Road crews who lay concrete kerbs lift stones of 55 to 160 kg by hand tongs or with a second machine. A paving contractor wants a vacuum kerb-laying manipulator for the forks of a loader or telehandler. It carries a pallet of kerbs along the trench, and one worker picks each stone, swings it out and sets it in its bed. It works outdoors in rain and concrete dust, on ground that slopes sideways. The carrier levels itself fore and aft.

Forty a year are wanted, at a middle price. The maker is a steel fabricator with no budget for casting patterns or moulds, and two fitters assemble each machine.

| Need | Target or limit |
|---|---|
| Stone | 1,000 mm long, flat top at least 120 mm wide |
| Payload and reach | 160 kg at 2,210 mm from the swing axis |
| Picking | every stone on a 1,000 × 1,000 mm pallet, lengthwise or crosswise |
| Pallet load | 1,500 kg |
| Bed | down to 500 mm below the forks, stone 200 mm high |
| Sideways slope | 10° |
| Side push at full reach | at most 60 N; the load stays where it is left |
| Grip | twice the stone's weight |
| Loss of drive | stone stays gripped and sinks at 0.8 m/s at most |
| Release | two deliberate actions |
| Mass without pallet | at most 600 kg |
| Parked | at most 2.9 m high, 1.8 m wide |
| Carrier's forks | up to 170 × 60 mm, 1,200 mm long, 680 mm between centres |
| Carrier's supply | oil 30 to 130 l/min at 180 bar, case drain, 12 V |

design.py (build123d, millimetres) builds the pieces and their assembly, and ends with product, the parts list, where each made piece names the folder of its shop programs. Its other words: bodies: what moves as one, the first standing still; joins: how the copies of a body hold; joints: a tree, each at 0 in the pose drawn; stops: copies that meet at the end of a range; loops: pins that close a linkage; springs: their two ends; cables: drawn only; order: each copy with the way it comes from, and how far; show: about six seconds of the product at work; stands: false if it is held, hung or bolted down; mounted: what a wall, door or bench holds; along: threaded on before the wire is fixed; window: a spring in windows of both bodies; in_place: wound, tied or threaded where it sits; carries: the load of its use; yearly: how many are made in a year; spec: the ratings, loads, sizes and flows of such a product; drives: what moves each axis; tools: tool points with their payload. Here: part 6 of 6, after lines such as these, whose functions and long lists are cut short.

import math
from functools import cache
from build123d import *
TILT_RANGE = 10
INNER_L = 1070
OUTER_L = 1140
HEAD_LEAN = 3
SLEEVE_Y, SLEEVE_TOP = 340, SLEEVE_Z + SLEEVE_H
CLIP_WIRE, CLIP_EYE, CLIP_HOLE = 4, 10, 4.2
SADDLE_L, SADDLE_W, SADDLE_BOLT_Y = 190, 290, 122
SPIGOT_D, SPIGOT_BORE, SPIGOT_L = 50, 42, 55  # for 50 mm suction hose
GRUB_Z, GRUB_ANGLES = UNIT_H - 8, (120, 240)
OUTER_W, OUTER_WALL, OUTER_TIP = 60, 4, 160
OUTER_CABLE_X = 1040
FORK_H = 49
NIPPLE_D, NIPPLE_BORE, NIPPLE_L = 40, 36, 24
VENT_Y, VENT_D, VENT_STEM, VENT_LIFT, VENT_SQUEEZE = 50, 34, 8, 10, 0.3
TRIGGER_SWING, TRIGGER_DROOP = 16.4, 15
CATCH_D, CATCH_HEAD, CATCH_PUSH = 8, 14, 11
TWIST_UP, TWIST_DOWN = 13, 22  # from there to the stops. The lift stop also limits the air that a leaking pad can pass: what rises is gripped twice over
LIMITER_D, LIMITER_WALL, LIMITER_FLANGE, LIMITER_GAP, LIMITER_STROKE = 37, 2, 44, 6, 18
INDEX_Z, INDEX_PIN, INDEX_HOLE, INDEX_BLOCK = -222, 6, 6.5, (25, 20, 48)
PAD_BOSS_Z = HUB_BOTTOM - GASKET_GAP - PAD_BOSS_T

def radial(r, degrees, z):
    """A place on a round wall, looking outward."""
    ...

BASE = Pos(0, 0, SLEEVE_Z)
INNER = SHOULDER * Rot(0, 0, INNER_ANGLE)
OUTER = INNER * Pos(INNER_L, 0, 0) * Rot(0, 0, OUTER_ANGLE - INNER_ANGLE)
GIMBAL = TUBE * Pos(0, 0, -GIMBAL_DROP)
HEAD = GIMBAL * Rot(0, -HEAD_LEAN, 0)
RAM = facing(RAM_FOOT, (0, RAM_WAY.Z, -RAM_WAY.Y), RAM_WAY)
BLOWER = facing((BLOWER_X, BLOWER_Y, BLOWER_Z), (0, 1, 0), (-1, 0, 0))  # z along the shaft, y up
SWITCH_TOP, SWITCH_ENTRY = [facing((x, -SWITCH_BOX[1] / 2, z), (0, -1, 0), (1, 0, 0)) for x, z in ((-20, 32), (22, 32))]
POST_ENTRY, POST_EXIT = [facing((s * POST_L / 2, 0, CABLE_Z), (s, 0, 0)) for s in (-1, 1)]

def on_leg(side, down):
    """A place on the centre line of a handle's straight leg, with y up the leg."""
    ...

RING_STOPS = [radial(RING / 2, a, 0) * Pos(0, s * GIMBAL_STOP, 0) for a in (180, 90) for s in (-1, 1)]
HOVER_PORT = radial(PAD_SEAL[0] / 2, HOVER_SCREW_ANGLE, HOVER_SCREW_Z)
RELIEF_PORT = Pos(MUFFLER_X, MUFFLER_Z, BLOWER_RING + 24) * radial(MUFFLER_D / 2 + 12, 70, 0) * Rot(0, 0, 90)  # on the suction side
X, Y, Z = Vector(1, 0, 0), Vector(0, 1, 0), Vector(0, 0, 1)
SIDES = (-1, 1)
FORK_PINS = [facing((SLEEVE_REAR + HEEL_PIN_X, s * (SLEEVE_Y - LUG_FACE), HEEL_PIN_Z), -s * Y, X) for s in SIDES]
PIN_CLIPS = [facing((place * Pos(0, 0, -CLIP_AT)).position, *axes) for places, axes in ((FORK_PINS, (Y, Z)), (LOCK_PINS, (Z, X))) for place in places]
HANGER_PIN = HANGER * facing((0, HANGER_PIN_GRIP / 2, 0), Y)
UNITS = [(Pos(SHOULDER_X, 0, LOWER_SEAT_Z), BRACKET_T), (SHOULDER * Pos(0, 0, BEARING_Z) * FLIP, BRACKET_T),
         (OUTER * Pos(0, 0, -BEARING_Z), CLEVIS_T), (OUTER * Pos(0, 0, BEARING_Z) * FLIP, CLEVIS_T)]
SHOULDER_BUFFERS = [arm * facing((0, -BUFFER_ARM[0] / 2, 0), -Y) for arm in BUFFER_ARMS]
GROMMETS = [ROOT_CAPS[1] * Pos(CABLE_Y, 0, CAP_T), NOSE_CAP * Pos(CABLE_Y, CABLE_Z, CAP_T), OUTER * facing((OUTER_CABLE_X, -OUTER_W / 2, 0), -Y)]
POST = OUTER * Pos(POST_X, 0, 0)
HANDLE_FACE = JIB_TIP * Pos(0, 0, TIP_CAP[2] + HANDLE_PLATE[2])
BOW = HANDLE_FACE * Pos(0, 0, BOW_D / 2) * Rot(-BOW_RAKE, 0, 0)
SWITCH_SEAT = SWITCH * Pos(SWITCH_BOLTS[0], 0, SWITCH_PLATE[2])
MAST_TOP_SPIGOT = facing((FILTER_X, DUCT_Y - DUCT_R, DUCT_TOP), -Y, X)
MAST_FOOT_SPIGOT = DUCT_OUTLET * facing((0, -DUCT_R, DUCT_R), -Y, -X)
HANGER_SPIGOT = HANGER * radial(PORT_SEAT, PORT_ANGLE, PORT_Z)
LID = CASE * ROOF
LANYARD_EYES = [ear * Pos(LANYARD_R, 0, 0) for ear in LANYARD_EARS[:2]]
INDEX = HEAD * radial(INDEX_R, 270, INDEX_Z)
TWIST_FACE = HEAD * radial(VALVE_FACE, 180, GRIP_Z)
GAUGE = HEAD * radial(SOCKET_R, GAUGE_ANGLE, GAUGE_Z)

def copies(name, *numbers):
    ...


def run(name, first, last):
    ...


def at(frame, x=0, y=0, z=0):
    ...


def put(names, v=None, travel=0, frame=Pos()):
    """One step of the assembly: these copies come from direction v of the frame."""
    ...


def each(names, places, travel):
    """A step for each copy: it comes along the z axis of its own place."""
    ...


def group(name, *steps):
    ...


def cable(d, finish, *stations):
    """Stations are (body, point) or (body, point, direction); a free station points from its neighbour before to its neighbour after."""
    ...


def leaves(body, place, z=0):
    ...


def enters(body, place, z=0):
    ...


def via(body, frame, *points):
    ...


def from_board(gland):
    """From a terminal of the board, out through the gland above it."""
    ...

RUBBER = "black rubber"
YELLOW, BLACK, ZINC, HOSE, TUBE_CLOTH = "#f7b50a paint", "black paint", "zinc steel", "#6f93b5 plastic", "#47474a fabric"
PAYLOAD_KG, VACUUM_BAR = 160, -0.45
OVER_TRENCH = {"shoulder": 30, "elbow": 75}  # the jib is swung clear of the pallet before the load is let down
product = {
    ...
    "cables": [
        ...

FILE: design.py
        cable(8, RUBBER, *from_board(3), ("mast", at(BASE, 172, 56, 1890), Y), *via("mast", BASE, (128, 94, 1882), (0, 78, 1905), (-87, 48, 1965), (-105, 25, 2050)),
              enters("inner link", GROMMETS[0], 14), enters("inner link", GROMMETS[0], -20), leaves("inner link", GROMMETS[1], -30), leaves("inner link", GROMMETS[1], 4),
              *via("inner link", INNER, (INNER_L + 100, 0, -32), (INNER_L + 80, -105, -30)), *via("outer link", OUTER, (125, 85, -30), (150, 14, -30)),
              enters("outer link", POST * POST_ENTRY, 25), leaves("outer link", POST * POST_EXIT, 20), *via("outer link", OUTER, (OUTER_CABLE_X - 50, 12, -4)),
              leaves("outer link", GROMMETS[2], -8), leaves("outer link", GROMMETS[2], 8), *via("outer link", OUTER, (OUTER_L - 40, -80, -10), (OUTER_L + OUTER_TIP - 40, -140, -35), (OUTER_L + OUTER_TIP + 75, -235, -180)),
              enters("outer link", SWITCH_SEAT * SWITCH_ENTRY, 30), enters("outer link", SWITCH_SEAT * SWITCH_ENTRY, -8), enters("outer link", SWITCH_SEAT * radial(11, -55, 32))),
        cable(3, RUBBER, leaves("outer link", SWITCH_SEAT * radial(11, -140, 32)), leaves("outer link", SWITCH_SEAT * SWITCH_TOP, -22)),
        # keeper chains of the spring clips
        *[cable(5, ZINC, ("base", (SADDLE_L / 2, s * (SLEEVE_Y + SADDLE_BOLT_Y + 14), SLEEVE_TOP + 5), X), *via("base", BASE, (190, s * 490, 20), (285, s * 470, 28)), ("base", at(place, CLIP_EYE / 2, 3.7 * CLIP_EYE), Z))
          for s, place in zip(SIDES, PIN_CLIPS[:2])],
    ],
    "order": [
        put("Crossbeam-1"), put("Tube cap-1", -Y, 20), put("Tube cap-2", Y, 20), put("Pivot plate-1", Z, 20), put(run("Pivot cheek", 1, 2), Z, 20),
        put([*run("Cylinder lug", 1, 2), "Coupler plate-1"], Z, 20),
        *[step for k in (1, 2) for step in (
            group(f"tine {k}", put(f"Tine sleeve-{k}"), put(f"Tine floor-{k}", -Z, 20), put(f"Tine pad-{k}", -Z, 20), put([f"{name}-{k}" for name in ("Saddle plate", "Shank stop", "Pallet stop")], Z, 20),
                  put(f"Heel lug-{2 * k - 1}", -Y, 20), put(f"Heel lug-{2 * k}", Y, 20), put(run("Tine nut", 2 * k - 1, 2 * k), -Z, 20), put(run("Tine screw", 2 * k - 1, 2 * k), -Z, 60),
                  put(f"Pallet spacer-{k}", Z, 40), put(f"Spacer washer-{k}", X, 10), put(f"Spacer screw-{k}", X, 55)),
            put(f"@tine {k}", -Z, 30))],
        put(run("Saddle plate", 3, 4), Z, 20), put(run("Clamp bolt", 1, 8), Z, 190), put(run("Clamp nut", 1, 8), -Z, 35),
        *each(run("Fork pin", 1, 2), FORK_PINS, 260), put(run("Pin handle", 1, 2), X, 40), put(run("Spring clip", 1, 2), X, 35),
        put([*run("Oil coupler", 1, 2), "Drain coupler-1", "Supply socket-1"], X, 40), put([*run("Coupler nut", 1, 2), "Drain nut-1", "Socket nut-1"], -X, 30),
        put("Drain hose end-1", -X, 20), put(run("Feed hose end", 1, 2), -X, 20),
        group("mast", put("Mast tube-1"), put("Mast boss-1", -Z, 20), put([*run("Cylinder lug", 3, 4), *run("Pin holder", 1, 2), "Buffer arm-2"], Y, 20), put("Buffer arm-1", -Y, 20),
              group("outlet", put("Welding elbow-2"), put("Mast spigot-2", -Z, 20)), put("@outlet", -X, 20), put("Head channel-1", Z, 20), put("Bearing shelf-1", -X, 60), put("Valve bracket-1", X, 20), put(["Brake riser-1", "Shoulder anchor-1", "Welding elbow-1"], Z, 70),
              put("Mast spigot-1", -Y, 20), put("Brake base-1", Z, 20), put("Tilt bush-1", -X, 50), put("Tilt bush-2", X, 50)),
        put("@mast", Z, 150), put("Tilt pin-1", X, 200), {"put": ["Keeper plate-1"], "path": [[0, 0, -8], [30, 0, 0]]}, put([*run("Keeper bolt", 1, 2), "Grease nipple-1"], X, 25),
        put(["Cylinder barrel-1", "Cylinder rod-1"], Z, 90, RAM), put(run("Cylinder pin", 1, 2), X, 70), put(run("Cylinder shim", 1, 2), -X, 10), put(run("Cylinder circlip", 1, 2), -X, 10),
        put("Duct plug-1", X, 20), put("Sump plug-1", Y, 20), put(run("Lock pin", 1, 2), Z, 260), put(run("Pin handle", 3, 4), Y, 40), put(run("Spring clip", 3, 4), Y, 35),
        *each(run("Shoulder buffer", 1, 2), SHOULDER_BUFFERS, 22),
        group("inner link", put("Inner tube-1"), group("shoulder shaft", put("Shaft sleeve-1"), put("Shoulder shaft-1", Z, 500)), put("@shoulder shaft", -X, 40, INNER),
              put("Root plate-1", -Z, 360), put("Root plate-2", Z, 80), put("Elbow shaft-1", Z, 200), put(run("Lock lug", 1, 2), -Y, 20, INNER),
              put("Gusset-1", Y, 70, INNER), put(run("Root cap", 1, 2), -X, 30, INNER), put("Nose cap-1", X, 20, INNER), put("Hose lug-1", -Z, 20),
              put("Data plate-1", Y, 10, INNER), put(run("Drive stud", 1, 4), Y, 12, INNER), put("Shaft collar-1", -Z, 80), put("Shaft collar-2", Z, 80),
              put(copies("Bearing shim", 1, 3), -Z, 55), put(copies("Bearing shim", 2, 4), Z, 55),
              *each(run("Grommet", 1, 2), GROMMETS, 10),
              *[put([f"Bearing housing-{k + 1}", f"Bearing insert-{k + 1}"], -Z, 60, unit) for k, (unit, _) in enumerate(UNITS)],
              *each(run("Grub screw", 1, 8), [unit * radial(0, a, 0) for unit, _ in UNITS for a in GRUB_ANGLES], 8)),
        put("@inner link", X, 260, INNER),
        put(run("Locating pin", 1, 2), -Z, 30), put(run("Locating pin", 3, 4), Z, 30), put(run("Bearing bolt", 1, 2), -Z, 55), put(run("Bearing bolt", 3, 4), Z, 60),
        put(run("Bearing washer", 1, 2), Z, 32), put(run("Bearing nut", 1, 2), Z, 30), put(run("Bearing washer", 3, 4), -Z, 32), put(run("Bearing nut", 3, 4), -Z, 30),
        group("outer link", put("Clevis post-1"), put("Outer tube-1", X, 20, OUTER), put("Clevis plate-1", -Z, 20), put("Clevis plate-2", Z, 20), put(["Brake base-2", "Elbow anchor-1"], Z, 20), put("Tip cap-1", X, 20, OUTER),
              put("Hose lug-2", -Z, 20), put("Elbow buffer-1", -Y, 15, OUTER), put("Elbow buffer-2", Y, 15, OUTER), put("Post gland-1", -X, 12, OUTER), put("Grommet-3", Z, 10, GROMMETS[2])),
        put("@outer link", X, 220, OUTER),
        put(run("Locating pin", 5, 6), -Z, 35), put(run("Locating pin", 7, 8), Z, 35), put(run("Clevis bolt", 1, 2), -Z, 60), put(run("Clevis bolt", 3, 4), Z, 60),
        put(run("Bearing washer", 5, 6), Z, 26), put(run("Bearing nut", 5, 6), Z, 24), put(run("Bearing washer", 7, 8), -Z, 26), put(run("Bearing nut", 7, 8), -Z, 24),
        put(["Shoulder stem-1", "Elbow stem-1"], Z, 25), put(copies("Brake lining", 1, 3), Z, 180), put("Torque bar-1", Z, 180), put(copies("Brake lining", 2, 4), Z, 180),
        put(run("Pressure plate", 1, 2), Z, 180), put(["Shoulder spring seat-1", "Elbow spring seat-1"], Z, 160), put(["Shoulder spring-1", "Elbow spring-1"], Z, 130),
        put(run("Spring cap", 1, 2), Z, 45), put(run("Brake nut", 1, 2), Z, 40),
        group("handles", put("Handle bow-1"), put("Handle plate-1", -Z, 20, HANDLE_FACE), put("Switch plate-1", Z, 20, BOW),
              *[put(f"Handle grip-{k + 1}", -Y, 130, BOW * on_leg(s, 0)) for k, s in enumerate(SIDES)],
              put(["Switch box-1", "Stop button-1", "Turbine switch-1"], Z, 20, BOW), put(run("Switch screw", 1, 2), -Z, 15, BOW),
              put("Switch gland-1", Z, 12, SWITCH_SEAT * SWITCH_ENTRY)),
        put("@handles", X, 30, OUTER), put(run("Handle bolt", 1, 4), X, 25, OUTER),
        group("vacuum unit", put("Tray-1"), put([*run("Tray stand", 1, 2), *run("Mount nut", 1, 4)], -Z, 20),
              group("foot plate", put("Foot plate-2"), put(run("Foot nut", 1, 4), Z, 20)), put("@foot plate", -Z, 20),
              put(run("Clinch nut", 7, 8), X, 10), put("Clinch nut-9", -X, 10), put(run("Rubber mount", 1, 4), Z, 25),
              group("blower", put(["Blower housing-1", "Impeller-1"]), put("Key-1", Z, 10), put("Coupling hub-1", Y, 40), put("Hub grub screw-1", -Z, 20),
                    put("Coupling spider-1", Y, 20), put("Bell housing-1", Y, 100),
                    group("motor", put(["Gear motor-1", "Motor shaft-1"]), put("Key-2", Z, 10), put("Coupling hub-2", -Y, 40), put("Hub grub screw-2", -Z, 20)),
                    put("@motor", Y, 60), put(run("Motor screw", 1, 4), Y, 125)),
              put("@blower", Z, 60), put(run("Blower bolt", 1, 4), Z, 20), put("Relief valve-1", Z, 20, BLOWER * RELIEF_PORT),
              put("Silencer-1", Z, 20), put("Hose tail-1", Y, 20), put("Hose cuff-4", Y, 45), put("Hose clamp-4", Y, 45)),
        put("Hose cuff-3", -Z, 45), put("Hose clamp-3", -Z, 45),
        put("@vacuum unit", Z, 30), put("Foot plate-1", -Z, 20), put(run("Foot bolt", 1, 4), -Z, 175),
        put("Shroud-1", -X, 310), put("Window grommet-1", Y, 10), put("Rear panel-1", X, 30),
        group("lid", put("Enclosure lid-1"), put(run("Hood cheek", 1, 2), Z, 20), put("Hood band-1", Z, 120), put(run("Clinch nut", 1, 3), X, 10), put(run("Clinch nut", 4, 6), -X, 10)),
        put("@lid", Z, 110, LID), put(copies("Panel bolt", 1, 2, 3, 7, 8), -X, 15), put(copies("Panel bolt", 4, 5, 6, 9), X, 15),
        put("Hose clip-1", -Y, 15), put(["Filter housing-1", "Filter cartridge-1", "Filter lid-1", "Dust plug-1", "Filter band-1"], -Y, 40), put(run("Band bolt", 1, 2), -Y, 13),
        put("Hose cuff-2", -X, 45), put("Hose clamp-2", -X, 45),
        put("Hose clamp-5", Z, 40), put("Hose clamp-6", -Y, 40),
        {"put": ["Riser hose-1"], "in_place": "threaded"},  # fed through its clip and bent onto both spigots
        put("Box guard-1", X, 20), put("Control box-1", X, 40), put(run("Box seal", 1, 4), X, 50), put(run("Box screw", 1, 4), X, 60), put("Control board-1", X, 50), put(run("Board screw", 1, 4), X, 45),
        put("Control lid-1", X, 20), put([*run("Lid screw", 1, 4), *run("Cable gland", 1, 4)], X, 25),
        put("Valve block-1", X, 20), put(run("Block screw", 1, 4), X, 120), put("Tilt regulator-1", Y, 30),
        group("divider", put(["Flow divider-1", "Divider knob-1"]), put(run("Divider seal", 1, 2), Z, 10)), put("@divider", -Z, 20), put(run("Divider screw", 1, 4), -Z, 115),
        put("Inclinometer-1", X, 20), put(run("Inclinometer screw", 1, 2), X, 50), put("Document case-1", X, 20), put(run("Case screw", 1, 2), X, 15),
        group("hanger", put("Swivel spindle-1"), put(run("Stirrup", 1, 2), Z, 20), put("Hose spigot-1", Z, 20, HANGER_SPIGOT),
              put("Non-return valve-1", Z, 60, HANGER_SPIGOT), put("Valve circlip-1", Z, 25, HANGER_SPIGOT),
              group("top lid", put("Top lid-1"), put("Swivel seal-1", Z, 15), put(["Swivel outer ring-1", "Swivel inner ring-1"], -Z, 80), put("Swivel bore circlip-1", -Z, 70),
                    put(run("Lanyard ear", 1, 2), Z, 10), put(run("Ear screw", 1, 4), Z, 20)),
              put("@top lid", -Z, 45), put("Swivel shaft circlip-1", -Z, 70), put("Hose cuff-1", Z, 45, HANGER_SPIGOT), put("Hose clamp-1", Z, 45, HANGER_SPIGOT)),
        put("@hanger", -Z, 100), put("Hanger pin-1", Z, 90, HANGER_PIN), put("Hanger circlip-1", -Z, 10, HANGER_PIN),
        put(["Lift tube-1", "Lift tube cuff-1"], -Z, 55), put(["Top band-1", "Bottom band-1"], -Z, 480),
        group("gimbal", put("Bottom lid-1"), put(run("Lanyard ear", 3, 4), -Z, 10), put(run("Ear screw", 5, 8), -Z, 20),
              put("Gimbal fork-1", -Z, 30), put(run("Fork screw", 1, 4), -Z, 20), put("Neck cuff-1", -Z, 50), put("Neck clamp-1", -Z, 50),
              put("Gimbal ring-1", -Z, 70), *each(copies("Gimbal screw", 1, 3), [GIMBAL * radial(0, a, 0) for a in (0, 180)], 25),
              group("head cap", put("Head cap-1"), put("Gimbal fork-2", Z, 30, HEAD), put(run("Fork screw", 5, 8), Z, 20, HEAD), put("Neck cuff-2", Z, 50, HEAD), put("Neck clamp-2", Z, 50, HEAD)),
              put("@head cap", -Z, 70, HEAD), *each(copies("Gimbal screw", 2, 4), [GIMBAL * radial(0, a, 0) for a in (90, 270)], 25),
              *each(run("Gimbal stop", 1, 4), [GIMBAL * place for place in RING_STOPS], 20)),
        put("@gimbal", -Z, 55), *[put(name, X, 30, eye) for name, eye in zip(run("Snap hook", 1, 2), LANYARD_EYES)],
        group("head", put("Head floor-1"), put("Pad spindle-1", -Z, 20, HEAD), put("Valve chest-1", Z, 20, HEAD), put("Chest roof-1", Z, 20, HEAD), put(["Trigger post-1", "Index block-1"], -Z, 20, HEAD),
              put("Trigger guard-1", -Z, 20, HEAD), put("Head shell-1", Z, 50, HEAD), put("Gauge socket-1", Z, 20, GAUGE), put("Grip stub-1", X, 20, HEAD), put("Valve body-1", -X, 20, HEAD),
              group("outer disc", put("Release spindle-1"), put("Outer disc-1", -Z, 15, HEAD), put("Valve washer-1", Z, 105, HEAD)), put("@outer disc", -Z, 110, HEAD), put("Release spring-1", Z, 80, HEAD),
              group("carrier", put("Disc carrier-1"), put("Relief spring-1", -Z, 35, HEAD), put("Inner disc-1", -Z, 20, HEAD), put("Carrier circlip-1", -Z, 10, HEAD), put("Seat washer-1", -Z, 10, HEAD)),
              put("@carrier", Z, 80, HEAD), put("Hover screw-1", Z, 40, HEAD * HOVER_PORT),
              put("Trigger-1", -X, 30, HEAD), put("Trigger screw-1", -X, 25, HEAD), put("Catch pin-1", -X, 60, HEAD), put("Catch spring-1", X, 40, HEAD), put("Catch button-1", X, 30, HEAD),
              put("Vacuum gauge-1", Z, 12, GAUGE), put("Fixed grip-1", X, 110, HEAD),
              group("twist sleeve", put("Twist sleeve-1"), put("Twist disc-1", -Z, 10, TWIST_FACE), put(["Spring peg-1", "Stop peg-1"], Z, 10, TWIST_FACE)),
              group("cover", put("Valve cover-1"), put(["Spring anchor-1", *run("Twist stop", 1, 2)], -Z, 10, TWIST_FACE)),
              group("axle", put("Port plate-1"), put("Grip axle-1", Z, 35, TWIST_FACE), put("Axle nut-1", -Z, 25, TWIST_FACE),
                    *[put(name, -Z, travel, TWIST_FACE) for name, travel in (("Limiter cup-1", 10), ("Limiter spring-1", 20), ("Limiter screw-1", 70))]),
              *[put(names, Z, travel, TWIST_FACE) for names, travel in (
                  ("@axle", 90), ("@twist sleeve", 170), ("Twist spring-1", 160), ("Strainer-1", 170), (run("Cover spacer", 1, 3), 30), ("@cover", 160),
                  (run("Cover washer", 1, 3), 10), (run("Port screw", 1, 3), 50), ("Twist grip-1", 135), ("End washer-1", 5), ("End screw-1", 20))]),
        put("Head gasket-1", -Z, 10, HEAD), put("@head", -Z, 20, HEAD), put(run("Tie seal", 1, 4), -Z, 70, HEAD), put(run("Tie screw", 1, 4), -Z, 260, HEAD),
        group("hub", put("Pad hub-1"), put("Hub seal-1", Z, 15, HEAD), put(["Pad outer ring-1", "Pad inner ring-1"], -Z, 45, HEAD), put("Pad bore circlip-1", -Z, 30, HEAD)),
        put("@hub", -Z, 45, HEAD), put("Pad shaft circlip-1", -Z, 30, HEAD), put(["Index body-1", "Index plunger-1"], Z, 30, INDEX),
        group("pad", put("Pad beam-1"), put("Pad cap-1", -X, 10, HEAD), put("Pad cap-2", X, 10, HEAD), put("Pad plate-1", -Z, 10, HEAD), put("Pad boss-1", Z, 10, HEAD),
              put("Pad seal-1", -Z, 10, HEAD), put("Pad gasket-1", Z, 10, HEAD)),
        put("@pad", -Z, 20, HEAD), put(run("Hub bolt seal", 1, 4), -Z, 50, HEAD), put(run("Hub bolt", 1, 4), -Z, 75, HEAD),
        put("Pallet-1", -X, 1100), put(run("Road kerb", 1, 4), Z, 20), put(run("Edging kerb", 1, 2), Z, 20), put("Lifted kerb-1", -Z, 20, HEAD),
    ],
    "show": [
        {"move": {"turbine": 1440, "shoulder": -100, "elbow": 170, "swivel": 60, "ram": 40, "hanger": 4}, "seconds": 1.5},
        {"move": {"turbine": 2160, "ram": 0, "hanger": 0, "lift": 700, "twist": TWIST_DOWN, "limiter": LIMITER_STROKE / 3, "index": INDEX_PIN}, "seconds": 1},
        {"move": {"turbine": 3600, **OVER_TRENCH, "swivel": -40, "lift": 100, "twist": -TWIST_UP, "limiter": 0, "pad turn": 90, "roll": 4}, "seconds": 1.6},
        {"move": {"turbine": 5040, "lift": 965, "twist": TWIST_DOWN, "limiter": LIMITER_STROKE / 3, "index": 0, "roll": 0, "pitch": HEAD_LEAN}, "seconds": 1.3},
        {"move": {"turbine": 5400, "limiter": 0, "catch": CATCH_PUSH}, "seconds": 0.3},
        {"move": {"turbine": 5760, "trigger": TRIGGER_SWING}, "seconds": 0.4},
    ],
    "carries": [{"on": ["Pad plate-1"], "newtons": 1570}, {"on": ["Tine sleeve-1", "Tine sleeve-2"], "newtons": 14700}],
    "stands": False,
    "mounted": ["Tine sleeve-1", "Tine sleeve-2"],  # on the carrier's forks
    "spec": {
        "grams": 498000, "size": [None, None, 2520], "volts": 12,
        "work": [{"drive": "ram", "by": "fluid", "out": "tilt", "travel": 2 * TILT_RANGE, "newtons": 5.9e6, "rated": 22600}],
        "flows": [
            {"of": "air", "bar": VACUUM_BAR, "in": at(HEAD, z=PAD_BOSS_Z + 3), "out": at(HEAD, z=NIPPLE_L - FORK_H - 3), "open": {"release": 0}, "shut": {"release": VENT_LIFT + VENT_SQUEEZE}, "bore": 8},  # from the pad to the lift tube
            {"of": "air", "bar": VACUUM_BAR, "in": at(MAST_TOP_SPIGOT, z=SPIGOT_L - 3), "out": at(MAST_FOOT_SPIGOT, z=SPIGOT_L - 3), "bore": SPIGOT_BORE - 4},  # down the mast
        ],
    },
}
